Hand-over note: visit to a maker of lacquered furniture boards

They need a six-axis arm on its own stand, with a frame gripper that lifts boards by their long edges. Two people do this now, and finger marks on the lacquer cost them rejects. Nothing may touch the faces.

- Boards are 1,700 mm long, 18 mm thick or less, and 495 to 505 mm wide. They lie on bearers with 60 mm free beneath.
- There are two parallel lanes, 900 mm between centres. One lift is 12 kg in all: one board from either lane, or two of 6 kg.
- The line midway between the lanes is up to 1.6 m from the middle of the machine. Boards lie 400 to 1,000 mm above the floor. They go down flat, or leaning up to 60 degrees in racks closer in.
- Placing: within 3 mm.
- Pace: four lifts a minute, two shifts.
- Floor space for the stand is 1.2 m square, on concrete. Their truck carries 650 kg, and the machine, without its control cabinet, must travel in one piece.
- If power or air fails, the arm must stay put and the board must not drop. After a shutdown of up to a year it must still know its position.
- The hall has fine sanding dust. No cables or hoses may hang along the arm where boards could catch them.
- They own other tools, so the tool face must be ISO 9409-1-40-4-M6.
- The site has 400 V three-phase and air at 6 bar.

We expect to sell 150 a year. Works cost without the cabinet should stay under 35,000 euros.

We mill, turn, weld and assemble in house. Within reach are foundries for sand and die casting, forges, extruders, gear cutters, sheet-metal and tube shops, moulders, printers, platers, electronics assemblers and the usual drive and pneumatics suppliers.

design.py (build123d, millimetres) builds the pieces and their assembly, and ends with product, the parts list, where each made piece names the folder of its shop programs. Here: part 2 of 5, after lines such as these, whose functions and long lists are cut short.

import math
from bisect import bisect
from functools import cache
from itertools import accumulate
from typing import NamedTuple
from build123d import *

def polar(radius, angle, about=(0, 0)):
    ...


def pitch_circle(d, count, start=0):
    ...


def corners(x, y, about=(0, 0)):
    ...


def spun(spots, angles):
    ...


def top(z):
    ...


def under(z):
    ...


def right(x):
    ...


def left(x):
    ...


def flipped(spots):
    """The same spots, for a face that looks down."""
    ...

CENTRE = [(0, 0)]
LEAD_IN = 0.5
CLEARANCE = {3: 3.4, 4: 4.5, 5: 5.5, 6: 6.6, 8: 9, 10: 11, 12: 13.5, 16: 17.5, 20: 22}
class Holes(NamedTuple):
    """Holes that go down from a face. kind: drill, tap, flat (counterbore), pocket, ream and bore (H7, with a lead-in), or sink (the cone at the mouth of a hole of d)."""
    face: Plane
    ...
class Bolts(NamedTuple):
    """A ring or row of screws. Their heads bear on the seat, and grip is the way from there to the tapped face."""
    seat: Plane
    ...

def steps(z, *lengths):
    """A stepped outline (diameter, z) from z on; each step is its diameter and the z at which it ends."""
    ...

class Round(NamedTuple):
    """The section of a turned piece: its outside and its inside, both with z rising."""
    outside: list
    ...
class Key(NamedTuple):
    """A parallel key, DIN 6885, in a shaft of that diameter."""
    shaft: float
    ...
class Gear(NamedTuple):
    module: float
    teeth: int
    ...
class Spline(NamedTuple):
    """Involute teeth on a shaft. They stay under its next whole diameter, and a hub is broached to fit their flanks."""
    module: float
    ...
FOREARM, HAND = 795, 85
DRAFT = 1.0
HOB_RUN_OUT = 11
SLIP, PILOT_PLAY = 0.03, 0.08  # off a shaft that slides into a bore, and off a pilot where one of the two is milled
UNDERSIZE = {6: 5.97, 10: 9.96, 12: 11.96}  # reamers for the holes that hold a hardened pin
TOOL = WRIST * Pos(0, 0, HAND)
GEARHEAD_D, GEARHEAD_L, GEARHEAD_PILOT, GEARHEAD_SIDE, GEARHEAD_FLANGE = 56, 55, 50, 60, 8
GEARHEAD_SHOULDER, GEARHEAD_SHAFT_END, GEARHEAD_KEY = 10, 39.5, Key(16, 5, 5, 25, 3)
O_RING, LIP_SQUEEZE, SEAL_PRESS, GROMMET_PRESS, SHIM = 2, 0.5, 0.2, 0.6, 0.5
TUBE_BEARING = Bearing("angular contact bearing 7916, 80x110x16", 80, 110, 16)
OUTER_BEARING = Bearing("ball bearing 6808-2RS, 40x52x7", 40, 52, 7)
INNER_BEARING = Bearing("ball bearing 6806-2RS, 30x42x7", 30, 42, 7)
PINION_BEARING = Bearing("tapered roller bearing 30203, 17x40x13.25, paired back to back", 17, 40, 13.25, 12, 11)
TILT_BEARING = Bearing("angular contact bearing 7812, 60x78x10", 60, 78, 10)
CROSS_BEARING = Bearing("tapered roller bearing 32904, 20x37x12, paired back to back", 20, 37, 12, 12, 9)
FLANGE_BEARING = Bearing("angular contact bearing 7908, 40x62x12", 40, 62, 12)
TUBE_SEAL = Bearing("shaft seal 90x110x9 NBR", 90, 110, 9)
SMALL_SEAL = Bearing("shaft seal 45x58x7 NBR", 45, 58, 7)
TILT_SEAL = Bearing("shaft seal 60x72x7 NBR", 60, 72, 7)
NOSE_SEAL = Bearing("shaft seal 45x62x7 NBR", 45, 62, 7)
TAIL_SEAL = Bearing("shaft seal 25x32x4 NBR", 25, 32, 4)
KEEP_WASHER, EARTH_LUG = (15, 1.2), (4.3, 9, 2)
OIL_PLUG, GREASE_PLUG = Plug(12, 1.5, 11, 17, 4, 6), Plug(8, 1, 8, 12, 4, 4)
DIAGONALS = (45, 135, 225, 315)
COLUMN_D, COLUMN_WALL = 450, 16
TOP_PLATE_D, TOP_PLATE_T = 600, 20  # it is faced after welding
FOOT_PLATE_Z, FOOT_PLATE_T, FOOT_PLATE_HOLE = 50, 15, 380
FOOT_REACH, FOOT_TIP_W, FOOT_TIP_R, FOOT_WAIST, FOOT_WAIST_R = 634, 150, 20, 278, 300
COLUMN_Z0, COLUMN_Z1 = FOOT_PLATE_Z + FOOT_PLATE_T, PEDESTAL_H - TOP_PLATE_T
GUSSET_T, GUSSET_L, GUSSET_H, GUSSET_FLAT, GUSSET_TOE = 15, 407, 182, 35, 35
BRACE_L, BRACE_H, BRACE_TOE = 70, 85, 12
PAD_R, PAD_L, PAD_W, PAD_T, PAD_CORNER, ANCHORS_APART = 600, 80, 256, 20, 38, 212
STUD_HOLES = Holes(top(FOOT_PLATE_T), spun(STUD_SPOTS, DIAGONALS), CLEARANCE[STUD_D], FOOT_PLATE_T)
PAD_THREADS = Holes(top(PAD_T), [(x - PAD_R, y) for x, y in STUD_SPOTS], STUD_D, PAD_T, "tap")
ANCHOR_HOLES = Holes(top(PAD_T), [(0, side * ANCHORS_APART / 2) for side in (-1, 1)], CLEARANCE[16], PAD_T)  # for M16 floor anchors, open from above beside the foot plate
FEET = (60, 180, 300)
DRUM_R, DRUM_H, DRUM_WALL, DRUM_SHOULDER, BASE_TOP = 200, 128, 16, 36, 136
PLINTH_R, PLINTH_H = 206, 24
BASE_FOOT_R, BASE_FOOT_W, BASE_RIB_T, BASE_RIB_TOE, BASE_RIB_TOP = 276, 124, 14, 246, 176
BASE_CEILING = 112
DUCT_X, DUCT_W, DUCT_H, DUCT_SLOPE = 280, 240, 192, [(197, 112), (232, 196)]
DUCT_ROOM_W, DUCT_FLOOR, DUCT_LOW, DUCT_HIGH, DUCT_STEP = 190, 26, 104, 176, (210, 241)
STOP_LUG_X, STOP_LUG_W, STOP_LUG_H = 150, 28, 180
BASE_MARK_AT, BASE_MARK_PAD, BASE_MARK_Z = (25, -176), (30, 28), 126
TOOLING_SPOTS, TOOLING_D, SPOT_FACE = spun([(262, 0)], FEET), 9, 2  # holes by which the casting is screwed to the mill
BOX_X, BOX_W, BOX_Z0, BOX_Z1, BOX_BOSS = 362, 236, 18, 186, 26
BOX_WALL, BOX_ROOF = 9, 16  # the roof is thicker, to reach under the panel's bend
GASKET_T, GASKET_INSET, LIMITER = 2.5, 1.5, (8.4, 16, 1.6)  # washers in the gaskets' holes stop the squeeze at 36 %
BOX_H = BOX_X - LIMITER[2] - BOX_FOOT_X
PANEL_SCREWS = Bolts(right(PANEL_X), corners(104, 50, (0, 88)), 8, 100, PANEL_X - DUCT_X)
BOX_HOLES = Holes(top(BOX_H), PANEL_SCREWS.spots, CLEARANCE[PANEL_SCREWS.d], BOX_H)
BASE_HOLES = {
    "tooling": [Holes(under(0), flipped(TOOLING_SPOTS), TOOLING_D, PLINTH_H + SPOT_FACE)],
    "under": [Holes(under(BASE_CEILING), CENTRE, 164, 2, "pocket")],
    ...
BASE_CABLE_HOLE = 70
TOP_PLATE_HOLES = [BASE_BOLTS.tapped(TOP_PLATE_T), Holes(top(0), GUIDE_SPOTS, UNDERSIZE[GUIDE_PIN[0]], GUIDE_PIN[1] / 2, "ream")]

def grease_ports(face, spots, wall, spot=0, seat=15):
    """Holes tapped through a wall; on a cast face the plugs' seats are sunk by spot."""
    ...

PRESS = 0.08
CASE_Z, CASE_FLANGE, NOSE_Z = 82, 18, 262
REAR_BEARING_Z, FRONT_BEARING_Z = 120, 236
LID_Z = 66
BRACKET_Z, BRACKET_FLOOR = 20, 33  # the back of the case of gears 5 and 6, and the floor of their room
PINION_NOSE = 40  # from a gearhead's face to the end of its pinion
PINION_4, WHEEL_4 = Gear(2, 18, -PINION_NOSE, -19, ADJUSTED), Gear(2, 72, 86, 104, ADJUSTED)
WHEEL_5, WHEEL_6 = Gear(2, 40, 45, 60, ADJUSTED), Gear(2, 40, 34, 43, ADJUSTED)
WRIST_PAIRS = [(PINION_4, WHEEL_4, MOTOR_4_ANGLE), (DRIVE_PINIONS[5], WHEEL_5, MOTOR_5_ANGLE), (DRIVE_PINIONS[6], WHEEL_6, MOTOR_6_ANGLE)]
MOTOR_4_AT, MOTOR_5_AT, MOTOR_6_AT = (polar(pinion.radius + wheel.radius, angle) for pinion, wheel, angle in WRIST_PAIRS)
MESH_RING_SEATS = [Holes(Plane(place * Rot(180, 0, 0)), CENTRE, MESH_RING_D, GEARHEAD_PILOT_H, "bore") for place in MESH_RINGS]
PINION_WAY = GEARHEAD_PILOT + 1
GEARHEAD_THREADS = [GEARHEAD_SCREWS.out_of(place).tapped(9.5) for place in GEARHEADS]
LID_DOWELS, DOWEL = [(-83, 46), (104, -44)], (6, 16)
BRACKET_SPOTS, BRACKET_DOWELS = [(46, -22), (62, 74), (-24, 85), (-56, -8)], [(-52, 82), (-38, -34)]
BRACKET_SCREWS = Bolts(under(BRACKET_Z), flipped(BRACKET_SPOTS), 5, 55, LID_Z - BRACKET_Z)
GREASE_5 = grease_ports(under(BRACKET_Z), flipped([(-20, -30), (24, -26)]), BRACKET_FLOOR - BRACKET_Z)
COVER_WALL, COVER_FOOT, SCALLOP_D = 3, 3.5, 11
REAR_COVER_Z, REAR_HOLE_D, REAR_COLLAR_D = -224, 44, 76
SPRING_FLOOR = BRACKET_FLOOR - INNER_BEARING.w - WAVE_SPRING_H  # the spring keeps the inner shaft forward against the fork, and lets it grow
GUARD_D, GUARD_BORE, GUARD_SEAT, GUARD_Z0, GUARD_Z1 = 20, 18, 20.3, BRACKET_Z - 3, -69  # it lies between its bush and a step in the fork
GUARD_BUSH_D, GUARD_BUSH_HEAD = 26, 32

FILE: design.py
GUARD_BUSH = Round(
    steps(BRACKET_Z - 7, (GUARD_BUSH_HEAD, BRACKET_Z), (GUARD_BUSH_D + PRESS, SPRING_FLOOR - 0.5)),
    [(24, BRACKET_Z - 7), (19, BRACKET_Z - 6), (17, BRACKET_Z - 4.5), (17, GUARD_Z0), *steps(GUARD_Z0, (GUARD_D - PRESS, SPRING_FLOOR - 0.5))])
LINE_D, LINES_APART = 5.8, 6.6  # the gripper's air hose and its cable
LINE_DUCT_D, LINE_DUCT_BORE, LINE_DUCT_Z0, COLLAR_DEPTH = 40, 36, REAR_COVER_Z + 7, 8
DUCT_COLLAR_Z = REAR_COVER_Z + COLLAR_DEPTH + COVER_WALL + 3  # the rear cover's grommet bears on it, and keeps the duct against the motor bracket
LINE_DUCT = Round(
    steps(LINE_DUCT_Z0, (LINE_DUCT_D, DUCT_COLLAR_Z), (48, DUCT_COLLAR_Z + 3), (LINE_DUCT_D, BRACKET_Z)),
    [(LINE_DUCT_BORE, LINE_DUCT_Z0), (LINE_DUCT_BORE, BRACKET_Z - 16), *steps(BRACKET_Z - 8, (GUARD_BUSH_HEAD + 0.4, BRACKET_Z))])
LINE_INLET, LINE_INLET_D, LINE_INLET_BORE = left(-28).location * Pos(8, -190), 23, 18
BRACKET_HOLES = {
    "front": [
        Holes(top(LID_Z), CENTRE, WHEEL_5.tip_d + 2.5, LID_Z - BRACKET_FLOOR, "pocket"), Holes(top(LID_Z), [MOTOR_5_AT, MOTOR_6_AT], GEARHEAD_PILOT + 2, LID_Z - BRACKET_FLOOR, "pocket"),
        Holes(top(BRACKET_FLOOR), CENTRE, INNER_BEARING.d, BRACKET_FLOOR - SPRING_FLOOR, "bore"), Holes(top(LID_Z), BRACKET_DOWELS, DOWEL[0], DOWEL[1] / 2 + 1, "ream"), BRACKET_SCREWS.clear()],
    "rear": [
        Holes(under(BRACKET_Z), CENTRE, GUARD_BUSH_D, SPRING_FLOOR - BRACKET_Z, "bore"), Holes(under(BRACKET_Z), flipped([MOTOR_5_AT, MOTOR_6_AT]), PINION_WAY, BRACKET_FLOOR - BRACKET_Z, "pocket"),
        *MESH_RING_SEATS[1:], *GEARHEAD_THREADS[1:], *GREASE_5],
}
PINION_4_BLANK, PINION_5_BLANK, PINION_6_BLANK = (
    Round(steps(-PINION_NOSE, *[(26, pinion.z0)] * (pinion.z0 > -PINION_NOSE), (pinion.tip_d, pinion.z1), (26, -GEARHEAD_SHOULDER)), steps(-PINION_NOSE, (GEARHEAD_KEY.shaft, -GEARHEAD_SHOULDER)))
    for pinion, _, _ in WRIST_PAIRS)

# ---------------------------------------------------------------- forearm and wrist

TUBE_Z0, TUBE_Z1, WHEEL_4_WEB = REAR_BEARING_Z - 3, FOREARM - 163, 98
TUBE_COLLAR_Z, TUBE_COLLAR_D, TUBE_NECK_D, TUBE_END_D, TUBE_PILOT = NOSE_Z + 3, 130, 98, 108, 66
TUBE_BODY = [(TUBE_COLLAR_D, TUBE_COLLAR_Z + 12), (120, TUBE_COLLAR_Z + 22), (113, TUBE_COLLAR_Z + 50), (TUBE_NECK_D, TUBE_Z1 - 70), (100, TUBE_Z1 - 48), (TUBE_END_D, TUBE_Z1 - 28)]
TUBE_ROOM = [(46, TUBE_Z0), (46, TUBE_Z0 + 26), (62, TUBE_Z0 + 42), (62, NOSE_Z), (100, TUBE_COLLAR_Z + 45), (87, TUBE_Z1 - 70), (84, TUBE_Z1 - 44), (60, TUBE_Z1 - 22), (60, TUBE_Z1)]
TUBE_SLIDE_D, TUBE_RELIEF_D, RING_SEAT_D, RING_SEAT_Z = TUBE_BEARING.bore - 0.01, 79, 82, FRONT_BEARING_Z + TUBE_BEARING.w  # the rear bearing slides, to take the preload
TUBE_RELIEF = (REAR_BEARING_Z + TUBE_BEARING.w + 2, FRONT_BEARING_Z - 2)
ARM_TUBE = Round(
    [*steps(TUBE_Z0, (TUBE_SLIDE_D, TUBE_RELIEF[0] - 2)), *steps(TUBE_RELIEF[0], (TUBE_RELIEF_D, TUBE_RELIEF[1])),
     *steps(FRONT_BEARING_Z, (TUBE_BEARING.journal, RING_SEAT_Z + 0.5), (RING_SEAT_D, TUBE_COLLAR_Z)), (TUBE_COLLAR_D, TUBE_COLLAR_Z), *TUBE_BODY, (TUBE_END_D, TUBE_Z1)],
    [*steps(TUBE_Z0, (OUTER_BEARING.seat, TUBE_Z0 + OUTER_BEARING.w)), (TUBE_ROOM[0][0], TUBE_Z0 + OUTER_BEARING.w), *TUBE_ROOM[1:-1], (TUBE_ROOM[-1][0], TUBE_Z1 - 5), *steps(TUBE_Z1 - 5, (TUBE_PILOT, TUBE_Z1))])
SEAL_RING = Round(steps(RING_SEAT_Z, (TUBE_SEAL.bore, TUBE_COLLAR_Z)), steps(RING_SEAT_Z, (RING_SEAT_D - PRESS, TUBE_COLLAR_Z)))
WHEEL_4_BLANK = Round(
    steps(WHEEL_4.z0, (WHEEL_4.tip_d, WHEEL_4.z1), (90, REAR_BEARING_Z - SHIM)),
    steps(WHEEL_4.z0, (122, WHEEL_4_WEB), (49, TUBE_Z0), (TUBE_SLIDE_D + SLIP, REAR_BEARING_Z - SHIM)))
WHEEL_4_SCREWS = Bolts(under(WHEEL_4_WEB), pitch_circle(66, 8), 6, 30, TUBE_Z0 - WHEEL_4_WEB)
WHEEL_5_RECESS, WHEEL_5_END, WHEEL_6_END = WHEEL_5.z1 - 1, 74, 53

FORK_Z, CHAMBER_Z = -145, -90.5  # from here on z is taken from the wrist centre
FLANGE_Z = TUBE_Z1 - FOREARM
SIDE_GEAR, SIDE_GEAR_END = Gear(2, 25, CHAMBER_Z - 20, CHAMBER_Z - 8), CHAMBER_Z - 48
SHAFT_GEAR_5, SHAFT_GEAR_6 = Gear(2, 38, SIDE_GEAR_END + 8, SIDE_GEAR_END + 20), SIDE_GEAR._replace(teeth=38)
SIDE_X = SHAFT_GEAR_5.radius + SIDE_GEAR.radius
CONE_OUT = PINION_BEARING.w - PINION_BEARING.cup  # the cups of a pair touch, and its cones stand out of them
PINION_SEAT_Z, SIDE_HUB = CHAMBER_Z + 2 * PINION_BEARING.cup, (SIDE_GEAR_END + CONE_OUT, CHAMBER_Z - CONE_OUT)
PINION_SPACER = Round(steps(0, (22, 2 * (PINION_BEARING.w - PINION_BEARING.cone))), steps(0, (PINION_BEARING.bore + 0.2, 2 * (PINION_BEARING.w - PINION_BEARING.cone))))
INNER_KEY, SIDE_KEY = Key(30, 6, 4, 18, 2), Key(17, 5, 5, 40, 3)
OUTER_SPLINE, CROSS_SPLINE, NOSE_SPLINE = Spline(0.8, 48, 0.025), Spline(1, 18), Spline(1, 28)
OUTER_CLIP, FLANGE_CLIP = (37.5, 47, 1.75), (23.9, 33, 1.2)  # DIN 471: groove, across the lugs, thick
INNER_KEY_ZS = ((BRACKET_FLOOR + WHEEL_6_END) / 2, FOREARM + (SHAFT_GEAR_6.z0 + CHAMBER_Z) / 2)
OUTER_CLIP_ZS = (WHEEL_5_RECESS - OUTER_CLIP[2], FOREARM + SHAFT_GEAR_5.z1)
OUTER_TEETH = [OUTER_SPLINE.along(WHEEL_5_RECESS - 5, WHEEL_5_END), OUTER_SPLINE.along(FOREARM + FORK_Z + HOB_RUN_OUT, OUTER_CLIP_ZS[1] + 5)]
OUTER_NECK, INNER_HUB = OUTER_SPLINE.d - SLIP, INNER_BEARING.journal + SLIP
SLEEVE_PRESS = 0.05  # the sleeve turns with the outer shaft, and lets no grease pass under it
SEAL_SLEEVE = Round(steps(WHEEL_5_END, (SMALL_SEAL.bore, TUBE_Z0 - 3), (44, TUBE_Z0)), steps(WHEEL_5_END, (OUTER_NECK - SLEEVE_PRESS, TUBE_Z0)))
OUTER_SHAFT = Round(
    steps(OUTER_TEETH[0].z0, (OUTER_SPLINE.tip_d, OUTER_CLIP_ZS[0] - 0.1), (OUTER_CLIP[0], WHEEL_5_RECESS), (OUTER_SPLINE.tip_d, WHEEL_5_END), (OUTER_SPLINE.relief_d, WHEEL_5_END + HOB_RUN_OUT),
          (OUTER_NECK, TUBE_Z0), (OUTER_BEARING.journal, TUBE_Z0 + OUTER_BEARING.w), (42, FOREARM + FORK_Z - OUTER_BEARING.w), (OUTER_BEARING.journal, FOREARM + FORK_Z),
          (OUTER_SPLINE.relief_d, OUTER_TEETH[1].z0), (OUTER_SPLINE.tip_d, OUTER_CLIP_ZS[1]), (OUTER_CLIP[0], OUTER_CLIP_ZS[1] + OUTER_CLIP[2] + 0.1), (OUTER_SPLINE.tip_d, OUTER_TEETH[1].z1)),
    steps(OUTER_TEETH[0].z0, (34, OUTER_TEETH[0].z0 + 4), (33, OUTER_TEETH[1].z1 - 4), (34, OUTER_TEETH[1].z1)))
INNER_D, INNER_WAIST_D, INNER_COLLAR = 32, 28, 3  # the waist runs 2.5 clear of the outer shaft's drawn bore
INNER_COLLARS = (WHEEL_6_END + INNER_COLLAR, FOREARM + SHAFT_GEAR_6.z0 - INNER_COLLAR)
INNER_WAIST = [(INNER_D, INNER_COLLARS[0]), (INNER_WAIST_D, INNER_COLLARS[0] + 4), (INNER_WAIST_D, INNER_COLLARS[1] - 4), (INNER_D, INNER_COLLARS[1])]
INNER_SHAFT = Round(
    [*steps(BRACKET_FLOOR - INNER_BEARING.w, (INNER_BEARING.journal, WHEEL_6_END)), (INNER_D, WHEEL_6_END), *INNER_WAIST, (INNER_D, FOREARM + SHAFT_GEAR_6.z0),
     *steps(FOREARM + SHAFT_GEAR_6.z0, (INNER_BEARING.journal, FOREARM + CHAMBER_Z + INNER_BEARING.w))],
    steps(BRACKET_FLOOR - INNER_BEARING.w, (22, FOREARM + CHAMBER_Z + INNER_BEARING.w)))
WHEEL_5_BLANK = Round(steps(WHEEL_5.z0, (WHEEL_5.tip_d, WHEEL_5.z1), (62, LID_Z - 1), (50, WHEEL_5_END)), steps(WHEEL_5.z0, (54, WHEEL_5_RECESS), (OUTER_SPLINE.hub_d, WHEEL_5_END)))
WHEEL_6_BLANK = Round(steps(BRACKET_FLOOR, (34, WHEEL_6.z0), (WHEEL_6.tip_d, WHEEL_6.z1), (44, WHEEL_6_END)), steps(BRACKET_FLOOR, (INNER_HUB, WHEEL_6_END)))
SHAFT_GEAR_5_BLANK = Round(steps(FORK_Z, (44, FORK_Z + 2), (54, SHAFT_GEAR_5.z0), (SHAFT_GEAR_5.tip_d, SHAFT_GEAR_5.z1)), steps(FORK_Z, (OUTER_SPLINE.hub_d, SHAFT_GEAR_5.z1)))
SHAFT_GEAR_6_BLANK = Round(steps(SHAFT_GEAR_6.z0, (SHAFT_GEAR_6.tip_d, SHAFT_GEAR_6.z1), (44, CHAMBER_Z - 2), (34, CHAMBER_Z)), steps(SHAFT_GEAR_6.z0, (INNER_HUB, CHAMBER_Z)))
SIDE_GEAR_BLANK = Round(steps(SIDE_HUB[0], (24, SIDE_HUB[0] + 2), (30, SIDE_GEAR.z0), (SIDE_GEAR.tip_d, SIDE_GEAR.z1), (30, SIDE_HUB[1] - 2), (24, SIDE_HUB[1])), steps(SIDE_HUB[0], (SIDE_KEY.shaft, SIDE_HUB[1])))
WRIST_FLANGE = (194, 108, 32)
WRIST_FLANGE_SCREWS = Bolts(top(FORK_Z - 7), pitch_circle(84, 8, 22.5), 6, 25, FORK_Z - FLANGE_Z - 7)
FORK_SCREWS = Bolts(under(FLANGE_Z), corners(81, 33) + corners(50, 46), 6, 30, FORK_Z - FLANGE_Z)
FORK_DOWELS = [(0, -49), (0, 49)]
FLOATING_SEAT = OUTER_BEARING.w + 1  # the outer shaft's front bearing slides in it as the arm tube warms; the rear one locates the shaft
WRIST_FLANGE_HOLES = [
    Holes(top(FORK_Z), CENTRE, OUTER_BEARING.d, FLOATING_SEAT, "bore"), Holes(top(FORK_Z - FLOATING_SEAT), CENTRE, 48, FORK_Z - FLANGE_Z - FLOATING_SEAT + 4, "pocket"),
    WRIST_FLANGE_SCREWS.sunk(7), WRIST_FLANGE_SCREWS.clear(), FORK_SCREWS.clear(), Holes(top(FORK_Z), FORK_DOWELS, DOWEL[0], DOWEL[1] / 2, "ream")]
FORK_ROWS = [(FORK_Z, 98, 55), (-110, 98, 57), (-70, 95, 62), (-30, 89, 66), (0, 85, 66)]  # z, half width, half height
CHEEK_R, CHEEK_OUT, CHEEK_ROOM, CHEEK_FLOOR = 73, 91, 126, 67
FORK_GAP = [(0, 39.5, -52), (42, 40.5, -82), (80, 41.5, -85)]  # as cast: y, half width, z of its floor
CHEEK_IN, CHEEK_CUTTER, CHEEK_LANES = 43, 20, [(0, -58), (21, -71)]  # the cheeks are milled wherever the tilt body swings: from that y outward, as far back as that z
FORK_MOUTH = 26
GEAR_ROOM = [((-SIDE_X, 0), 29.5), ((0, 0), 42.5), ((SIDE_X, 0), 29.5)]
TILT_BEARING_X, TILT_X, TRUNNION_X, TRUNNION_SPIGOT = 51, 42, 71, 41
CROSS_BEARING_XS = (TILT_X - 2, TRUNNION_X - CROSS_BEARING.w)
CROSS_SPACER = Round(steps(CROSS_BEARING_XS[0] + CROSS_BEARING.w, (25, CROSS_BEARING_XS[1])), steps(CROSS_BEARING_XS[0] + CROSS_BEARING.w, (CROSS_BEARING.bore + 0.2, CROSS_BEARING_XS[1])))
SIDES = [Plane.YZ.location, left(0).location]  # the axis 6 side, then the axis 5 side: z runs outward along axis 5
FORK_COVER_T, FORK_COVER_CROWN = 5, CHEEK_OUT + 8
FORK_COVER_SCREWS = Bolts(top(CHEEK_OUT + FORK_COVER_T), pitch_circle(136, 8, 22.5), 4, 12, FORK_COVER_T, "ISO7380")
FORK_COVER = Round(
    [*steps(CHEEK_OUT - 2.5, (CHEEK_ROOM - 0.05, CHEEK_OUT), (2 * CHEEK_R - 1, CHEEK_OUT + FORK_COVER_T)), (122, CHEEK_OUT + FORK_COVER_T), (100, FORK_COVER_CROWN)],
    [*steps(CHEEK_OUT - 2.5, (110, CHEEK_OUT + 3)), (0, CHEEK_OUT + 3), (0, FORK_COVER_CROWN)])
KEEP_SCREWS = Bolts(under(CHAMBER_Z - KEEP_WASHER[1]), corners(SIDE_X - 20, 16), 5, 10, KEEP_WASHER[1], "ISO7380")
GUARD_MOUTH_Z = CHAMBER_Z + INNER_BEARING.w + 1.5
GREASE_FORK = [grease_ports(Plane((0, side * 55, -120), (1, 0, 0), (0, side, 0)), CENTRE, 14, 2) for side in (-1, 1)]
FORK_HOLES = {
    "rear": [
        Holes(under(CHAMBER_Z), CENTRE, INNER_BEARING.d, INNER_BEARING.w, "bore"), Holes(under(CHAMBER_Z + INNER_BEARING.w), CENTRE, 38, 1.5, "pocket"),
        Holes(under(GUARD_MOUTH_Z), CENTRE, GUARD_SEAT, GUARD_Z1 - GUARD_MOUTH_Z, "flat"), Holes(under(GUARD_MOUTH_Z), CENTRE, GUARD_SEAT, 2, "sink"), Holes(under(GUARD_Z1), CENTRE, GUARD_BORE, 18),
        Holes(under(CHAMBER_Z), [(-SIDE_X, 0), (SIDE_X, 0)], PINION_BEARING.seat, PINION_SEAT_Z - CHAMBER_Z, "bore"), Holes(under(PINION_SEAT_Z), [(-SIDE_X, 0), (SIDE_X, 0)], 35, 26, "flat"),
        FORK_SCREWS.tapped(), Holes(under(FORK_Z), FORK_DOWELS, UNDERSIZE[DOWEL[0]], DOWEL[1] / 2, "ream")],
    "front": [Holes(top(FORK_GAP[0][2]), CENTRE, FORK_MOUTH, 12, "flat"), Holes(top(FORK_GAP[0][2] - 12), CENTRE, GUARD_BORE, 2, "sink")],
    "jig": [KEEP_SCREWS.tapped()],
    "side": [
        Holes(top(CHEEK_OUT + 9), CENTRE, 2 * CHEEK_R + 3, 9, "pocket"), Holes(top(CHEEK_OUT), CENTRE, CHEEK_ROOM, CHEEK_OUT - CHEEK_FLOOR, "bore"),
        Holes(top(CHEEK_FLOOR), CENTRE, TILT_BEARING.seat, CHEEK_FLOOR - TILT_BEARING_X, "bore"), Holes(top(TILT_BEARING_X), CENTRE, TILT_SEAL.d, 10, "pocket"), FORK_COVER_SCREWS.tapped()],
}
TRUNNION_R = 25
TRUNNION_SPOTS = [polar(TRUNNION_R, a) for a in (162, 216, 270, 324, 18)]
CROWN_BACK, CROWN_DOWEL, CROWN_DOWELS = SIDE_X + 24, (6, 60), [polar(TRUNNION_R, a) for a in (189, 351)]
TRUNNION_SCREWS = Bolts(top(TRUNNION_X), TRUNNION_SPOTS, 5, 40, TRUNNION_X - TILT_X)
CROWN_SCREWS = Bolts(top(CROWN_BACK), TRUNNION_SPOTS, 5, 55, CROWN_BACK - TILT_X)
TRUNNION_HOLES = [TRUNNION_SCREWS.clear(), Holes(top(TRUNNION_X), CROWN_DOWELS, CROWN_DOWEL[0], TRUNNION_X - TILT_X, "ream")]
TRUNNION = Round(
    steps(CROSS_BEARING_XS[0], (TRUNNION_SPIGOT - SLIP, TILT_X), (TILT_BEARING.journal, TILT_BEARING_X + TILT_BEARING.w + SHIM), (66, TRUNNION_X)),
    steps(CROSS_BEARING_XS[0], (CROSS_BEARING.seat, CROSS_BEARING_XS[0] + CROSS_BEARING.w), (32, CROSS_BEARING_XS[1]), (CROSS_BEARING.seat, TRUNNION_X)))
CROWN_PAIR, NOSE_PAIR = (2, 15, 60, 16), (3, 12, 25, 14)  # bevel pairs: module, pinion, wheel, face width
TILT_R, TILT_NOSE, NOSE_CAP_T, NOSE_SPIGOT = 42, 62, 10, 78
HOSE_SLOT, HOSE_SLOT_Z, HOSE_RAMP_Y, HOSE_RAMP = 20, 4, 25, 30  # with the ramps the lines bend at three diameters over the whole range of axis 5
FLANGE_BEARING_ZS, NOSE_WHEEL_Z, TAIL_SEAL_Z = (34, TILT_NOSE - FLANGE_BEARING.w), 14.5, 5.3
NOSE_TEETH = NOSE_SPLINE.along(NOSE_WHEEL_Z + 0.5, FLANGE_BEARING_ZS[0])
FLANGE_CLIP_Z = NOSE_WHEEL_Z - SHIM - FLANGE_CLIP[2]
NOSE_CAP_SCREWS = Bolts(top(TILT_NOSE + 4.5), corners(33, 34), 5, 16, 4.5)
TILT_PORTS = [Plane((-31, side * (TILT_R - GREASE_PLUG.high), 26), (1, 0, 0), (0, side, 0)) for side in (-1, 1)]  # the plugs' heads lie flush
GREASE_TILT = [[*grease_ports(face, CENTRE, GREASE_PLUG.length + 1.5 * GREASE_PLUG.pitch, GREASE_PLUG.high, 13), Holes(face, CENTRE, 4, 19)] for face in TILT_PORTS]

TILT_HOLES = {
    "front": [
        Holes(top(TILT_NOSE), CENTRE, NOSE_SPIGOT, TILT_NOSE - 13, "bore"), Holes(top(13), CENTRE, 69, 2, "pocket"), Holes(top(11), CENTRE, 59, 11 - TAIL_SEAL_Z - TAIL_SEAL.w, "pocket"),
        Holes(top(TAIL_SEAL_Z + TAIL_SEAL.w), CENTRE, TAIL_SEAL.d, TAIL_SEAL.w, "bore"), Holes(top(TAIL_SEAL_Z), CENTRE, 27, TAIL_SEAL_Z - HOSE_SLOT_Z + 1, "pocket"), NOSE_CAP_SCREWS.tapped()],
    "right": [Holes(right(TILT_X), CENTRE, TRUNNION_SPIGOT, 20, "bore"), TRUNNION_SCREWS.out_of(SIDES[0]).tapped(12.5)],
    "left": [
        Holes(left(-TILT_X), CENTRE, TRUNNION_SPIGOT, 20, "bore"), CROWN_SCREWS.out_of(SIDES[1]).tapped(11.5),
        Holes(left(-TILT_X), CROWN_DOWELS, UNDERSIZE[CROWN_DOWEL[0]], CROWN_DOWEL[1] - CROWN_BACK + TILT_X, "ream")],
    "below": GREASE_TILT[0], "above": GREASE_TILT[1],
}
NOSE_CAP_HOLES = {
    "front": [Holes(top(TILT_NOSE + NOSE_CAP_T), CENTRE, FLANGE_BEARING.seat, NOSE_CAP_T + FLANGE_BEARING.w, "bore"), NOSE_CAP_SCREWS.sunk(NOSE_CAP_T - NOSE_CAP_SCREWS.grip), NOSE_CAP_SCREWS.clear()],
    "rear": [
        Holes(under(FLANGE_BEARING_ZS[0]), CENTRE, FLANGE_BEARING.seat, FLANGE_BEARING.w, "bore"),
        Holes(under(FLANGE_BEARING_ZS[0] + FLANGE_BEARING.w), CENTRE, 56, FLANGE_BEARING_ZS[1] - FLANGE_BEARING_ZS[0] - FLANGE_BEARING.w, "pocket")],
}
TOOL_FLANGE_D, TOOL_PILOT, TOOL_CIRCLE = 63, 25, 40
FLANGE_BORE, FLANGE_TAIL_Z, NOSE_LAND_Z = 18, HOSE_SLOT_Z + 1.5, NOSE_TEETH.z1 + HOB_RUN_OUT
FLANGE_SHAFT = Round(
    steps(FLANGE_TAIL_Z, (TAIL_SEAL.bore, FLANGE_CLIP_Z), (FLANGE_CLIP[0], FLANGE_CLIP_Z + FLANGE_CLIP[2] + 0.1), (TAIL_SEAL.bore, NOSE_TEETH.z0), (NOSE_SPLINE.tip_d, NOSE_TEETH.z1),
          (NOSE_SPLINE.relief_d, NOSE_LAND_Z), (NOSE_SPLINE.d - SLIP, FLANGE_BEARING_ZS[1]), (FLANGE_BEARING.journal, TILT_NOSE), (NOSE_SEAL.bore, TILT_NOSE + NOSE_CAP_T + 0.5), (TOOL_FLANGE_D, HAND)),
    steps(FLANGE_TAIL_Z, (FLANGE_BORE, HAND - 7), (TOOL_PILOT, HAND)))
HOSE_LINER = Round(
    steps(HOSE_SLOT_Z, (24, FLANGE_TAIL_Z), (FLANGE_BORE + PRESS, 30)), [(20, HOSE_SLOT_Z), (16.5, FLANGE_TAIL_Z), (15.4, FLANGE_TAIL_Z + 2), (15, FLANGE_TAIL_Z + 5), (15, 30)])
TOOL_SCREWS = Bolts(top(12), pitch_circle(TOOL_CIRCLE, 4, 45), 6, 20, 12)
TOOL_DOWEL_AT, TOOL_DOWEL = [(0, TOOL_CIRCLE / 2)], (6, 12)
FLANGE_SHAFT_HOLES = [TOOL_SCREWS.out_of(Pos(0, 0, HAND)).tapped(9.5), Holes(top(HAND), TOOL_DOWEL_AT, TOOL_DOWEL[0], TOOL_DOWEL[1] / 2, "ream")]

# ---------------------------------------------------------------- gripper, in the frame TOOL

ADAPTER_D, ADAPTER_T, ADAPTER_RIM, ADAPTER_BORE = 210, 24, 10, 18
LOOP_ROOM, LOOP_FLOOR, LOOP_RS, LOOP_TURNS = 160, 18, (43, 68), 3  # between adapter and plate the tool lines lie in a flat spiral, which winds up as axis 6 turns
ADAPTER_SLOT, ADAPTER_SLOT_AT = (72, 12), (-LOOP_RS[1], -12)
ADAPTER = Round(
    [*steps(-5, (TOOL_PILOT - SLIP, 0)), (70, 0), (170, ADAPTER_T - ADAPTER_RIM), *steps(ADAPTER_T - ADAPTER_RIM, (ADAPTER_D, ADAPTER_T))],
    [*steps(-5, (ADAPTER_BORE, 6)), (34, LOOP_FLOOR), *steps(LOOP_FLOOR, (LOOP_ROOM, ADAPTER_T))])
PLATE_W, PLATE_H, PLATE_T = 375, 510, 10
PLATE_FLOOR, BEAM_POCKET = 3, (300, 84, 12)  # pockets under the cross beams
PLATE_Z = ADAPTER_T + PLATE_T
PLATE_SCREWS = Bolts(under(ADAPTER_T - ADAPTER_RIM), spun([polar(93, a) for a in (-30, -10, 10, 30)], (90, 270)), 5, 16, ADAPTER_RIM)
PLATE_DOWELS = [(-93, 0), (93, 0)]
ADAPTER_HOLES = {
    "front": [TOOL_SCREWS.sunk(LOOP_FLOOR - TOOL_SCREWS.grip)],
    "jig": [TOOL_SCREWS.clear(), PLATE_SCREWS.clear(), Holes(top(ADAPTER_T), PLATE_DOWELS, TOOL_DOWEL[0], ADAPTER_RIM, "ream"), Holes(under(0), flipped(TOOL_DOWEL_AT), TOOL_DOWEL[0], LOOP_FLOOR, "ream")],
}
BEAM_L, BEAM_W, BEAM_D, BEAM_APART, BEAM_WALL, BEAM_R = 1700, 125, 70, 900, 1.5, 6
CROSS_W, CROSS_D, CROSS_APART = 110, 60, 400
CROSS_L, BEAM_Z, END_CAP_T, END_CAP_SKIRT = BEAM_APART - BEAM_W, PLATE_Z + CROSS_D / 2, 6, 14
END_CAP_WALL, END_CAP_PLAY, END_CAP_BEAD = 2, 0.2, 0.6
RIVET_NUT_D, RIVET_NUT_L = 9, 14
BEAM_SCREWS = Bolts(under(ADAPTER_T), [spot for y in (-1, 1) for spot in corners(165, 34, (0, y * CROSS_APART / 2))], 6, 20, PLATE_T)
HOSE_HOLE_D, HOSE_GROMMET, HOSE_HOLE_AT = 24, (32, 26, 4), (-50, -CROSS_APART / 2)
VALVE, VALVE_AT, VALVE_WINDOW = (70, 32, 30), (35, -CROSS_APART / 2), (190, 40)  # it stands inside a cross beam, out of the wrist's way
VALVE_SCREWS = Bolts(under(ADAPTER_T), flipped([(VALVE_AT[0] + x, VALVE_AT[1]) for x in (-29, 29)]), 4, 10, PLATE_FLOOR, "ISO7380")
PLATE_HOLES = [
    PLATE_SCREWS.tapped(7.2), VALVE_SCREWS.clear(), BEAM_SCREWS.clear(), Holes(under(ADAPTER_T), PLATE_DOWELS, UNDERSIZE[TOOL_DOWEL[0]], TOOL_DOWEL[1] / 2, "ream"),
    Holes(under(ADAPTER_T), CENTRE, LOOP_ROOM, PLATE_T - PLATE_FLOOR, "pocket")]
PLATE_HOSE_POCKET = Holes(under(ADAPTER_T), flipped([HOSE_HOLE_AT]), HOSE_GROMMET[0], PLATE_T)
TONG_ROWS = 1520
TONGS = [TOOL * Pos(x * BEAM_APART / 2, y * TONG_ROWS / 2, BEAM_Z + BEAM_D / 2) for x in (-1, 1) for y in (1, -1)]
KEEPER_SIDES = [1, -1, 1, -1]
BAR_T, BAR_GAP, LUG_T, TONG_BASE_L, TONG_BASE_T, TONG_H, TONG_TAPER = 10, 0.5, 8, 120, 10, 108, 18
LAYER = BAR_T + BAR_GAP
STACK = 1.5 * BAR_T + BAR_GAP
LUG_Y = STACK + BAR_GAP
PIN_END, E_CLIP = LUG_Y + LUG_T, (10, 20, 1.2)  # DIN 6799: groove, across, thick
CROSS_PIN_Z, TAIL_X, PIVOT_Z, STROKE = 36, 174, 93, 20
TONG_PIN_D, CROSS_PIN, RUNNING = 12, (10, 50), 0.1
LINK_W, LINK_L = 20, math.hypot(TAIL_X, PIVOT_Z - CROSS_PIN_Z)
LINK_RISE = math.degrees(math.atan2(PIVOT_Z - CROSS_PIN_Z, TAIL_X))
JAW_PAD, JAW_PAD_X, JAW_PAD_SUNK, GRIP_Z = (10, 40), 243, 5, 176  # the piston stays off its end on the narrowest board
FINGER_X, NOTCH_X, FINGER_BACK = JAW_PAD_X + JAW_PAD[0] - JAW_PAD_SUNK, JAW_PAD_X + JAW_PAD[0], 269
NOTCH_Z0, NOTCH_Z1, TOE_X, TOE_Z, JAW_TIP = GRIP_Z - JAW_PAD[1] / 2, GRIP_Z + JAW_PAD[1] / 2, 235, GRIP_Z + 36, GRIP_Z + 44
JAW = [
    (-196, 11), (-196, -11), (4, -15), (168, 72), (286, 92), (286, 118), (FINGER_BACK, 146), (FINGER_BACK, TOE_Z - 8), (NOTCH_X, JAW_TIP), (TOE_X, JAW_TIP), (TOE_X, TOE_Z), (FINGER_X, TOE_Z),
    (FINGER_X, NOTCH_Z1), (NOTCH_X, NOTCH_Z1), (NOTCH_X, NOTCH_Z0), (FINGER_X, NOTCH_Z0), (FINGER_X, 107), (163, 93), (-4, 15)]
JAW_RADII = [10, 10, 60, 60, 24, 10, 20, 10, 10, 3, 2, 3, 0, 0, 0, 0, 10, 80, 60]
PAD_SCREW = Bolts(right(FINGER_BACK), [(GRIP_Z, 0)], 4, 20, FINGER_BACK - NOTCH_X, "ISO7380")
JAW_TAIL = (-TAIL_X, 0)
KEEPER, KEEPER_SHIFT, KEEPER_T, KEEPER_PITCH = (56, 24), 6, 8, 22
JAW_HOLES = [Holes(top(BAR_T / 2), [(0, 0), JAW_TAIL], TONG_PIN_D, BAR_T, "ream"), Holes(top(BAR_T / 2), [(KEEPER_PITCH - TAIL_X, 0)], 5, BAR_T, "tap"), PAD_SCREW.clear()]
LINK_HOLES = [Holes(top(BAR_T / 2), CENTRE, CROSS_PIN[0] + RUNNING, BAR_T, "ream"), Holes(top(BAR_T / 2), [(LINK_L, 0)], TONG_PIN_D, BAR_T, "ream")]
KEEPER_SCREW = Bolts(top(KEEPER_T), [(KEEPER_PITCH, 0)], 5, 16, KEEPER_T, "ISO7380")
KEEPER_HOLES = [Holes(top(KEEPER_T), CENTRE, TONG_PIN_D, KEEPER_T, "ream"), KEEPER_SCREW.clear()]
TONG_PIN = Round(steps(-PIN_END - 5, (TONG_PIN_D - RUNNING, -PIN_END - E_CLIP[2] - 0.05), (E_CLIP[0], -PIN_END), (TONG_PIN_D - RUNNING, PIN_END), (15, PIN_END + 5), (20, PIN_END + 8)))
PIN_SLEEVE = Round(steps(STACK, (16, PIN_END)), steps(STACK, (TONG_PIN_D + 0.1, PIN_END)))
BACKING, BACKING_T = (112, 60, 6), 6  # it spreads a tong's load to the beam's sides
CYLINDER, CYLINDER_BORE, ROD_D, ROD_OUT, CYLINDER_Z = (52, 59.5), 40, 16, 5, -BEAM_WALL - BACKING_T
CYLINDER_SCREWS = Bolts(top(TONG_BASE_T - 6.5), spun([(20, 20)], (-45, 135)), 6, 20, TONG_BASE_T - 6.5 - CYLINDER_Z)
CROSSHEAD_W, CROSSHEAD_Z, CROSSHEAD_FLOOR, CROSSHEAD_TOP, ROD_Z = 20, TONG_BASE_T + 5, CROSS_PIN_Z - 15, CROSS_PIN_Z + 9, CYLINDER_Z + ROD_OUT
GUIDE_W, GUIDE_TOP, GUIDE_R = CROSSHEAD_W + 2 * RUNNING, CROSSHEAD_TOP + STROKE + 7, 5  # slots in the lugs keep side loads off the rod
ROD_SCREW = Bolts(top(CROSSHEAD_FLOOR), CENTRE, 8, 35, CROSSHEAD_FLOOR - ROD_Z, "ISO7380")
ROD_HOLE = 18
BACKING_HOLES = [Holes(top(BACKING_T), CENTRE, ROD_HOLE, BACKING_T), Holes(top(BACKING_T), CYLINDER_SCREWS.spots, CLEARANCE[CYLINDER_SCREWS.d], BACKING_T)]
TONG_BRACKET_HOLES = [
    CYLINDER_SCREWS.sunk(6.5), CYLINDER_SCREWS.clear(0, TONG_BASE_T - 6.5), Holes(top(TONG_BASE_T), CENTRE, ROD_HOLE, TONG_BASE_T),
    Holes(Plane.XZ.offset(PIN_END), [(0, PIVOT_Z)], TONG_PIN_D, 2 * PIN_END, "ream")]
CROSSHEAD_HOLES = {"under": [ROD_SCREW.clear()], "side": [Holes(Plane.XZ.offset(PIN_END), [(0, CROSS_PIN_Z)], UNDERSIZE[CROSS_PIN[0]], 2 * PIN_END, "ream")]}
LONG_BEAM_HOLES = [  # about the beam's middle
    Holes(top(BEAM_D / 2), [(0, y * TONG_ROWS / 2) for y in (-1, 1)], ROD_HOLE, BEAM_WALL),
    Holes(top(BEAM_D / 2), [(x, y * TONG_ROWS / 2) for x, _ in CYLINDER_SCREWS.spots for y in (-1, 1)], CLEARANCE[CYLINDER_SCREWS.d], BEAM_WALL),
    Holes(right(BEAM_W / 2), [(y * CROSS_APART / 2, 0) for y in (-1, 1)], HOSE_HOLE_D, BEAM_WALL)]
CROSS_BEAM_HOLES = [Holes(under(-CROSS_D / 2), [(x, y - CROSS_APART / 2) for x, y in BEAM_SCREWS.spots[4:]], RIVET_NUT_D, BEAM_WALL)]


# ---------------------------------------------------------------- lofted bodies

def section(x, y0, y1, z0, z1, n, mid, slope, side):
    """The outline across X at x: y0 to y1 wide at height mid, z0 to z1 high. n: 2 an ellipse, 3 full, 6 nearly square; (above, below) if they differ. Both halves lean in from mid by slope, the draft."""
    y, half, edges = (y0 + y1) / 2, (y1 - y0) / 2, []
    for high, power in zip((z1 - mid, z0 - mid), n if isinstance(n, tuple) else (n, n)):
        if abs(high) < 1e-6:
            edges.append(Edge.make_line((x, y1, mid), (x, y0, mid)))
            continue
        lean = min(slope * abs(high), 0.6 * half)
        turns = [k * math.pi / 400 for k in range(401)]
        rise = [abs(math.sin(t)) ** (2 / power) if 0 < k < 400 else 0 for k, t in enumerate(turns)]
        fine = [Vector(x, y + (half - lean * r) * math.copysign(abs(math.cos(t)) ** (2 / power), math.cos(t)), mid + high * r) for t, r in zip(turns, rise)]
        run = [0, *accumulate((b - a).length for a, b in zip(fine, fine[1:]))]
        spots = [(bisect(run, s := run[-1] * k / 12) - 1, s) for k in range(1, 12)]
        points = [fine[0], *(fine[i] + (fine[i + 1] - fine[i]) * ((s - run[i]) / (run[i + 1] - run[i])) for i, s in spots), fine[-1]]
        ways = [Vector(0, -lean, way * high).normalized() * (run[-1] / 12) for way in (1, -1)]
        edges.append(Edge.make_spline(points, ways, parameters=list(range(13)), scale=False))
    return Wire([edges[side < 0], Edge.make_line((x, y0, mid), (x, y1, mid))] if side else edges)


def rounded(s, depth, how):
    """Rows that close the end s over depth: a "dome", a barrel about "y" or "z" (which narrows at its tip, for draft), or "flat" with an edge of that radius."""
    x, y0, y1, z0, z1, n, mid = s
    y, out = (y0 + y1) / 2, []
    for f in (0.12, 0.2, 0.3, 0.4, 0.5, 0.6, 0.7, 0.8, 0.87, 0.93, 0.97, 0.99, 1):
        fy, fz = {"dome": (f, f), "y": (1, f), "z": (f, 1 - (1 - f) ** 4 * 1.3), "flat": (1, 1)}[how]
        edge = abs(depth) * (1 - f) * (how == "flat")
        out.append((x + depth * (1 - math.sqrt(1 - f * f)), y + (y0 - y) * fy + edge, y + (y1 - y) * fy - edge, mid + (z0 - mid) * fz + edge, mid + (z1 - mid) * fz - edge, n, mid))
    return out


def even(rows):
    """Rows at even steps, on curves that pass through the given ones and never overshoot them: a loft through uneven sections bulges."""
    flat = [(*r[:5], *(r[5] if isinstance(r[5], tuple) else (r[5], r[5])), r[6]) for r in rows]
    steps = [math.hypot(b[0] - a[0], max(abs(v - u) for u, v in zip(a[1:5], b[1:5]))) for a, b in zip(flat, flat[1:])]
    rates = [[(v - u) / h for u, v in zip(a, b)] for a, b, h in zip(flat, flat[1:], steps)]
    slopes = [rates[0], *([2 * p * q / (p + q) if p * q > 0 else 0 for p, q in zip(a, b)] for a, b in zip(rates, rates[1:])), rates[-1]]
    out, count = [], min(max(round(sum(steps) / 15), 20), 40)
    for i in range(count):
        s, k = i * sum(steps) / (count - 1), 0
        while k < len(steps) - 1 and s > steps[k]:
            s, k = s - steps[k], k + 1
        t, h = s / steps[k], steps[k]
        r = [(1 + 2 * t) * (1 - t) ** 2 * a + t * (1 - t) ** 2 * h * p + t * t * (3 - 2 * t) * b + t * t * (t - 1) * h * q for a, b, p, q in zip(flat[k], flat[k + 1], slopes[k], slopes[k + 1])]
        out.append((*r[:5], (r[5], r[6]), r[7]))
    return out


def laid(rows, wall, start, end, past):
    rows = [(*r[:5], r[5] if len(r) > 5 else 2.5, r[6] if len(r) > 6 else (r[3] + r[4]) / 2) for r in rows]
    if wall:
        slope = lambda k, i: (rows[min(k + 1, len(rows) - 1)][i] - rows[max(k - 1, 0)][i]) / (rows[min(k + 1, len(rows) - 1)][0] - rows[max(k - 1, 0)][0])
        rows = [(r[0], *(r[i] + wall * math.hypot(1, slope(k, i)) * (1 if i % 2 else -1) for i in range(1, 5)), *r[5:]) for k, r in enumerate(rows)]
    for way, how in ((1, start), (-1, end)):
        first, rest = (rows[0], rows[1:]) if way > 0 else (rows[-1], rows[-2::-1])
        first = (first[0] + way * (wall if how else -past * bool(wall)), *first[1:])
        rows = ((rounded(first, way * max(how[0] - wall, 1), how[1]) if how else [first]) + rest)[::way]
    return even(rows)


def body(rows, wall=0.0, start=None, end=None, side=0, past=1.0, draft=1.5, at=Plane.XY):
    """A smooth solid along X through rows (x, y0, y1, z0, z1, n, mid); n and mid may be left off; mid = z0 (a flat bottom) is for solid bodies with square or dome ends only.
    start, end: (depth, "dome", "y", "z" or "flat") closes that end inside the first or last x, round or with an edge radius, and the next row lies further in than depth; None cuts it square and leaves it open.
    With wall: the room inside, which runs past an open end. side: 1 or -1 gives only what lies above or below mid; a room then reaches 1 past it, so that a half shell is the one less the other. at: where X, Y and Z lie."""
    rows = [(*r[:6], r[6] - side * bool(wall)) for r in laid(rows, wall, start, end, past)]
    near = [(rows[max(k - 1, 0)], rows[min(k + 1, len(rows) - 1)]) for k in range(len(rows))]
    steep = [min(math.hypot(1, max(abs(b[1] - a[1]), abs(b[2] - a[2])) / (b[0] - a[0])), 4) for a, b in near]
    return Solid.make_loft([at * section(*r, math.tan(math.radians(draft)) * s, side) for r, s in zip(rows, steep)])


# ---------------------------------------------------------------- features that many pieces share

FROM_FLOOR, FROM_TOP = (Align.CENTER, Align.CENTER, Align.MIN), (Align.CENTER, Align.CENTER, Align.MAX)
SUBTRACT = Mode.SUBTRACT


def bore(*groups):
    """Cuts these holes in the part that is being built."""
    for holes in groups:
        with Locations(holes.face):
            with Locations(*holes.spots):
                Cylinder(holes.d / 2, holes.depth, align=FROM_TOP, mode=SUBTRACT)
                if mouth := {"ream": LEAD_IN, "bore": LEAD_IN, "sink": holes.depth}.get(holes.kind):
                    Cone(holes.d / 2, holes.d / 2 + mouth, mouth, align=FROM_TOP, mode=SUBTRACT)


def every(holes):
    return [group for side in holes.values() for group in side]


def outline(points, radius=0, on=Plane.XY):
    """A polygon with rounded corners."""
    with BuildSketch(on) as sketch:
        with BuildLine():
            if radius:
                FilletPolyline(*points, radius=radius, close=True)
            else:
                Polyline(*points, close=True)
        make_face()
    return sketch.sketch


def inset(points, by):
    """An anticlockwise polygon whose sides are moved in."""
    out = []
    for a, b, c in zip(points[-1:] + points, points, points[1:] + points[:1]):
        u, v = (Vector(b) - Vector(a)).normalized(), (Vector(c) - Vector(b)).normalized()
        shift = Vector(-u.Y - v.Y, u.X + v.X) * (by / (1 + u.dot(v)))
        out.append((b[0] + shift.X, b[1] + shift.Y))
    return out


def lobed(lobes, on=Plane.XY):
    """The outline that a string takes round these circles (centre, radius), given anticlockwise."""
    leans = []
    for (a, r), (b, s) in zip(lobes, lobes[1:] + lobes[:1]):
        leans.append(math.degrees(math.atan2(b[1] - a[1], b[0] - a[0]) - math.acos((r - s) / math.dist(a, b))))
    with BuildSketch(on) as sketch:
        with BuildLine():
            for (a, r), (b, s), come, go in zip(lobes, lobes[1:] + lobes[:1], leans[-1:] + leans, leans):
                ThreePointArc(polar(r, come, a), polar(r, come + (go - come) % 360 / 2, a), polar(r, go, a))
                Line(polar(r, go, a), polar(s, go, b))
        make_face()
    return sketch.sketch


def turn(shape, mode=Mode.ADD, edge=LEAD_IN):
    revolve(outline(shape.points(edge), on=Plane.XZ), axis=Axis.Z, mode=mode)


def ring(inside, outside, z0, z1):
    return Round(steps(z0, (outside, z1)), steps(z0, (inside, z1)))


def drafted(sketch, height, edge=0, taper=DRAFT):
    """A cast prism that stands on the parting plane."""
    with BuildPart() as prism:
        extrude(sketch, amount=height, taper=taper)
        if edge:
            fillet(prism.faces().sort_by(Axis.Z)[-1].edges(), edge)
    return prism.part


def across(points, radius, x, edge=3, parting=0):
    """The same along x, for an anticlockwise outline (y, z)."""
    side = 1 if x > parting else -1
    return (right(parting) if side > 0 else left(parting)).location * drafted(outline([(side * y, z) for y, z in points[::side]], radius), abs(x - parting), edge)


def boss(at, d, x, edge=2, parting=0):
    """A round cast boss along x, d across at the parting."""
    side = 1 if x > parting else -1
    return (right(parting) if side > 0 else left(parting)).location * Pos(side * at[0], at[1]) * drafted(Face(Wire.make_circle(d / 2)), abs(x - parting), edge)


def half_tooth(module, teeth, radius, backlash):
    """Half the angle of an involute tooth at that radius."""
    pitch, lean = module * teeth / 2, math.radians(20)
    roll = math.acos(min(pitch * math.cos(lean) / radius, 1))
    return math.degrees((math.pi * module / 2 - backlash) / (2 * pitch) + math.tan(lean) - lean - math.tan(roll) + roll)


def tooth_outline(gear, tip=1.0, root=1.25):
    """A spur gear with a tooth on +x."""
    low, high = gear.radius - root * gear.module, gear.radius + tip * gear.module
    start = max(low, gear.radius * math.cos(math.radians(20)))
    flank = [(r, half_tooth(gear.module, gear.teeth, r, gear.backlash)) for r in (start, (start + high) / 2, high)]
    foot, pitch = flank[0][1], 360 / gear.teeth
    edges = []
    for at in (k * pitch for k in range(gear.teeth)):
        edges += [Edge.make_three_point_arc(*(polar(r, at + side * half) for r, half in flank)) for side in (-1, 1)]
        edges += [Edge.make_three_point_arc(*(polar(high, at + side * flank[2][1]) for side in (-1, 0, 1))), Edge.make_line(polar(low, at + foot), polar(low, at + pitch - foot))]
        if start > low:
            edges += [Edge.make_line(polar(low, at + side * foot), polar(start, at + side * foot)) for side in (-1, 1)]
    return Face(Wire(edges))


def cut_teeth(gear):
    with BuildSketch(top(gear.z0)) as gaps:
        Circle(gear.tip_d / 2 + 1)
        add(tooth_outline(gear, tip=1.1), mode=SUBTRACT)
    extrude(gaps.sketch, amount=gear.z1 - gear.z0, mode=SUBTRACT)


def spline_section(spline):
    """The broach of a hub, with a tooth on +x."""
    low, high = spline.hub_d / 2 - 0.1, spline.d / 2 - 0.02
    flank = [(r, half_tooth(spline.module, spline.teeth, r, 0)) for r in (low, (low + high) / 2, high)]
    tooth = [*((r, -half) for r, half in flank), *flank[::-1]]
    return [polar(r, 360 * k / spline.teeth + half) for k in range(spline.teeth) for r, half in tooth]


def cut_spline(spline, z0, z1):
    extrude(outline(spline_section(spline), on=top(z0)), amount=z1 - z0, mode=SUBTRACT)


def cut_keyway(key, z0, z1):
    with Locations((0, 0, z0)):
        Box(key.way, key.w, z1 - z0, align=(Align.MIN, Align.CENTER, Align.MIN), mode=SUBTRACT)


def key_shape(key, z, mode=Mode.ADD):
    """The key on +x of a shaft along z, or its seat."""
    with BuildSketch(right(key.floor)) as slot:
        with Locations((0, z)):
            SlotOverall(key.length, key.w, rotation=90)
    extrude(slot.sketch, amount=key.h, mode=mode)


def turned_piece(shape, *holes, edge=LEAD_IN):
    with BuildPart() as piece:
        turn(shape, edge=edge)
        bore(*holes)
    return piece.part


def spur_gear(blank, gear, key=None, holes=(), spline=None):
    ends = blank.outside[0][1], blank.outside[-1][1]
    with BuildPart() as wheel:
        turn(blank)
        cut_teeth(gear)
        if key:
            cut_keyway(key, *ends)
        if spline:
            cut_spline(spline, *ends)
        bore(*holes)
    return wheel.part


# ---------------------------------------------------------------- pedestal

def make_column():
    with BuildPart() as column:
        with BuildSketch():
            Circle(COLUMN_D / 2)
            Circle(COLUMN_D / 2 - COLUMN_WALL, mode=SUBTRACT)
        extrude(amount=COLUMN_Z1 - COLUMN_Z0)
    return column.part


def make_top_plate():
    with BuildPart() as plate:
        Cylinder(TOP_PLATE_D / 2, TOP_PLATE_T, align=FROM_TOP)
        bore(*TOP_PLATE_HOLES)
    return plate.part


def make_foot_plate():
    arm = [(FOOT_REACH, -FOOT_TIP_W / 2), (FOOT_REACH, FOOT_TIP_W / 2), polar(FOOT_WAIST, 45)]
    with BuildPart() as plate:
        extrude(outline(spun(arm, DIAGONALS), [FOOT_TIP_R, FOOT_TIP_R, FOOT_WAIST_R] * len(DIAGONALS)), amount=FOOT_PLATE_T)
        bore(STUD_HOLES, Holes(top(FOOT_PLATE_T), CENTRE, FOOT_PLATE_HOLE, FOOT_PLATE_T))
    return plate.part


def make_gusset():
    with BuildPart() as gusset:
        extrude(outline([(0, 0), (GUSSET_L, 0), (GUSSET_L, GUSSET_TOE), (GUSSET_FLAT, GUSSET_H), (0, GUSSET_H)]), amount=GUSSET_T / 2, both=True)
    return gusset.part


def make_brace():
    with BuildPart() as brace:
        extrude(outline([(0, 0), (0, -BRACE_H), (BRACE_TOE, -BRACE_H), (BRACE_L, -BRACE_TOE), (BRACE_L, 0)]), amount=GUSSET_T / 2, both=True)
    return brace.part


def make_floor_pad():
    with BuildPart() as pad:
        with BuildSketch():
            RectangleRounded(PAD_L, PAD_W, PAD_CORNER)
        extrude(amount=PAD_T)
        bore(PAD_THREADS, ANCHOR_HOLES)
    return pad.part


# ---------------------------------------------------------------- base

@cache
def base_skin():
    foot = [(150, -BASE_FOOT_W / 2), (BASE_FOOT_R, -BASE_FOOT_W / 2), (BASE_FOOT_R, BASE_FOOT_W / 2), (150, BASE_FOOT_W / 2)]
    rib_y = BASE_FOOT_W / 2 - BASE_RIB_T / 2 - 3
    with BuildPart() as duct:
        extrude(outline([(-DUCT_W / 2, 0), (DUCT_W / 2, 0), (DUCT_W / 2 - 4, DUCT_H), (4 - DUCT_W / 2, DUCT_H)], [0, 0, 20, 20], right(120)), amount=DUCT_X - 120)
        revolve(outline([(0, DUCT_SLOPE[0][1]), *DUCT_SLOPE, (0, DUCT_SLOPE[1][1])], on=Plane.XZ), axis=Axis.Z, mode=SUBTRACT)
    with BuildPart() as skin:
        drum = [(0, 0), (PLINTH_R, 0), (PLINTH_R - 0.5, PLINTH_H - 2), (DRUM_R, PLINTH_H + 4), (DRUM_R - 2, DRUM_H - 6), (112, BASE_TOP), (0, BASE_TOP)]
        revolve(outline(drum, [0, 0, 2, 3, DRUM_SHOULDER, 0, 0], Plane.XZ), axis=Axis.Z)
        for angle in FEET:
            add(Rot(0, 0, angle) * drafted(outline(foot, 20), PLINTH_H + SPOT_FACE, 3, 2 * DRAFT))
            for y in (-rib_y, rib_y):
                with BuildSketch(Plane(Rot(0, 0, angle) * Pos((140 + BASE_RIB_TOE) / 2, y, PLINTH_H - 4))):
                    RectangleRounded(BASE_RIB_TOE - 140, BASE_RIB_T + 2, 5)
                with BuildSketch(Plane(Rot(0, 0, angle) * Pos((144 + BASE_RIB_TOP) / 2, y, DRUM_H + 5))):
                    RectangleRounded(BASE_RIB_TOP - 144, BASE_RIB_T - 2, 5)
                loft(ruled=True)
        add(duct.part)
        add(Pos(0, 0, DUCT_LOW) * drafted(outline(corners(38, STOP_LUG_W / 2 + 1, (STOP_LUG_X + 38, 0)), 5), STOP_LUG_H - DUCT_LOW, 3))
        add(Pos(*BASE_MARK_AT, DRUM_H - DRUM_SHOULDER) * drafted(outline(corners(BASE_MARK_PAD[0] / 2, BASE_MARK_PAD[1] / 2), 4), BASE_MARK_Z - DRUM_H + DRUM_SHOULDER, 2))
    return skin.part


@cache
def base_room(past=0):
    """The inside of the base; with past, it runs that far out of its openings."""
    wall = DRUM_R - DRUM_WALL
    with BuildPart() as duct:
        extrude(outline(corners(DUCT_ROOM_W / 2, (DUCT_HIGH - DUCT_FLOOR) / 2, (0, (DUCT_HIGH + DUCT_FLOOR) / 2)), 16, right(120)), amount=DUCT_X + past - 120)
        revolve(outline([(0, DUCT_LOW), (DUCT_STEP[0], DUCT_LOW), (DUCT_STEP[1], DUCT_HIGH + 2), (0, DUCT_HIGH + 2)], [0, 12, 0, 0], Plane.XZ), axis=Axis.Z, mode=SUBTRACT)
    with BuildPart() as room:
        inside = [(0, -past), (wall + 3 * past / BASE_CEILING, -past), (wall - 3, BASE_CEILING), (BASE_CABLE_HOLE / 2, BASE_CEILING), (BASE_CABLE_HOLE / 2, BASE_TOP + past), (0, BASE_TOP + past)]
        revolve(outline(inside, [0, 0, DRUM_SHOULDER, 0, 0, 0], Plane.XZ), axis=Axis.Z)
        add(duct.part)
    return room.part


def make_base():
    with BuildPart() as base:
        add(base_skin())
        add(base_room(), mode=SUBTRACT)
        bore(*every(BASE_HOLES))
    return base.part


def box_outline(wall=0):
    return outline(corners(BOX_W / 2 - wall, (BOX_Z1 - BOX_Z0) / 2 - wall, (0, (BOX_Z1 + BOX_Z0) / 2)), 16 - wall)


def box_opening():
    floor, roof = BOX_Z0 + BOX_WALL, BOX_Z1 - BOX_ROOF
    return outline(corners(BOX_W / 2 - BOX_WALL, (roof - floor) / 2, (0, (roof + floor) / 2)), 8)


def box_bosses():
    """The lower ones run down into the corners."""
    drops = [BOX_BOSS / 2 * (z < BOX_Z0 + 2 * BOX_BOSS) for _, z in PANEL_SCREWS.spots]
    return [outline(corners(BOX_BOSS, BOX_BOSS / 2 + down, (y + math.copysign(BOX_BOSS / 2 + 1, y), z - down)), 8) for (y, z), down in zip(PANEL_SCREWS.spots, drops)]


def connector_box_casting(stock=0):
    """It stands on the face that meets the base."""
    height = BOX_H + stock
    with BuildPart() as room:
        add(Pos(0, 0, height) * Rot(0, 180, 0) * drafted(box_opening(), height))
        for shape in box_bosses():
            add(drafted(shape, height), mode=SUBTRACT)
    with BuildPart() as box:
        add(drafted(box_outline(), height))
        add(room.part, mode=SUBTRACT)
    return box.part


def make_connector_box():
    with BuildPart() as box:
        add(connector_box_casting())
        bore(BOX_HOLES)
    return box.part


def make_box_gasket():
    """One lies on each face of the connector box."""
    with BuildSketch() as opening:
        add(box_opening())
        add(box_bosses(), mode=SUBTRACT)
    with BuildPart() as gasket:
        extrude(box_outline(GASKET_INSET), amount=GASKET_T)
        extrude(opening.sketch, amount=GASKET_T, mode=SUBTRACT)
        bore(Holes(top(GASKET_T), PANEL_SCREWS.spots, LIMITER[1], GASKET_T))
    return gasket.part
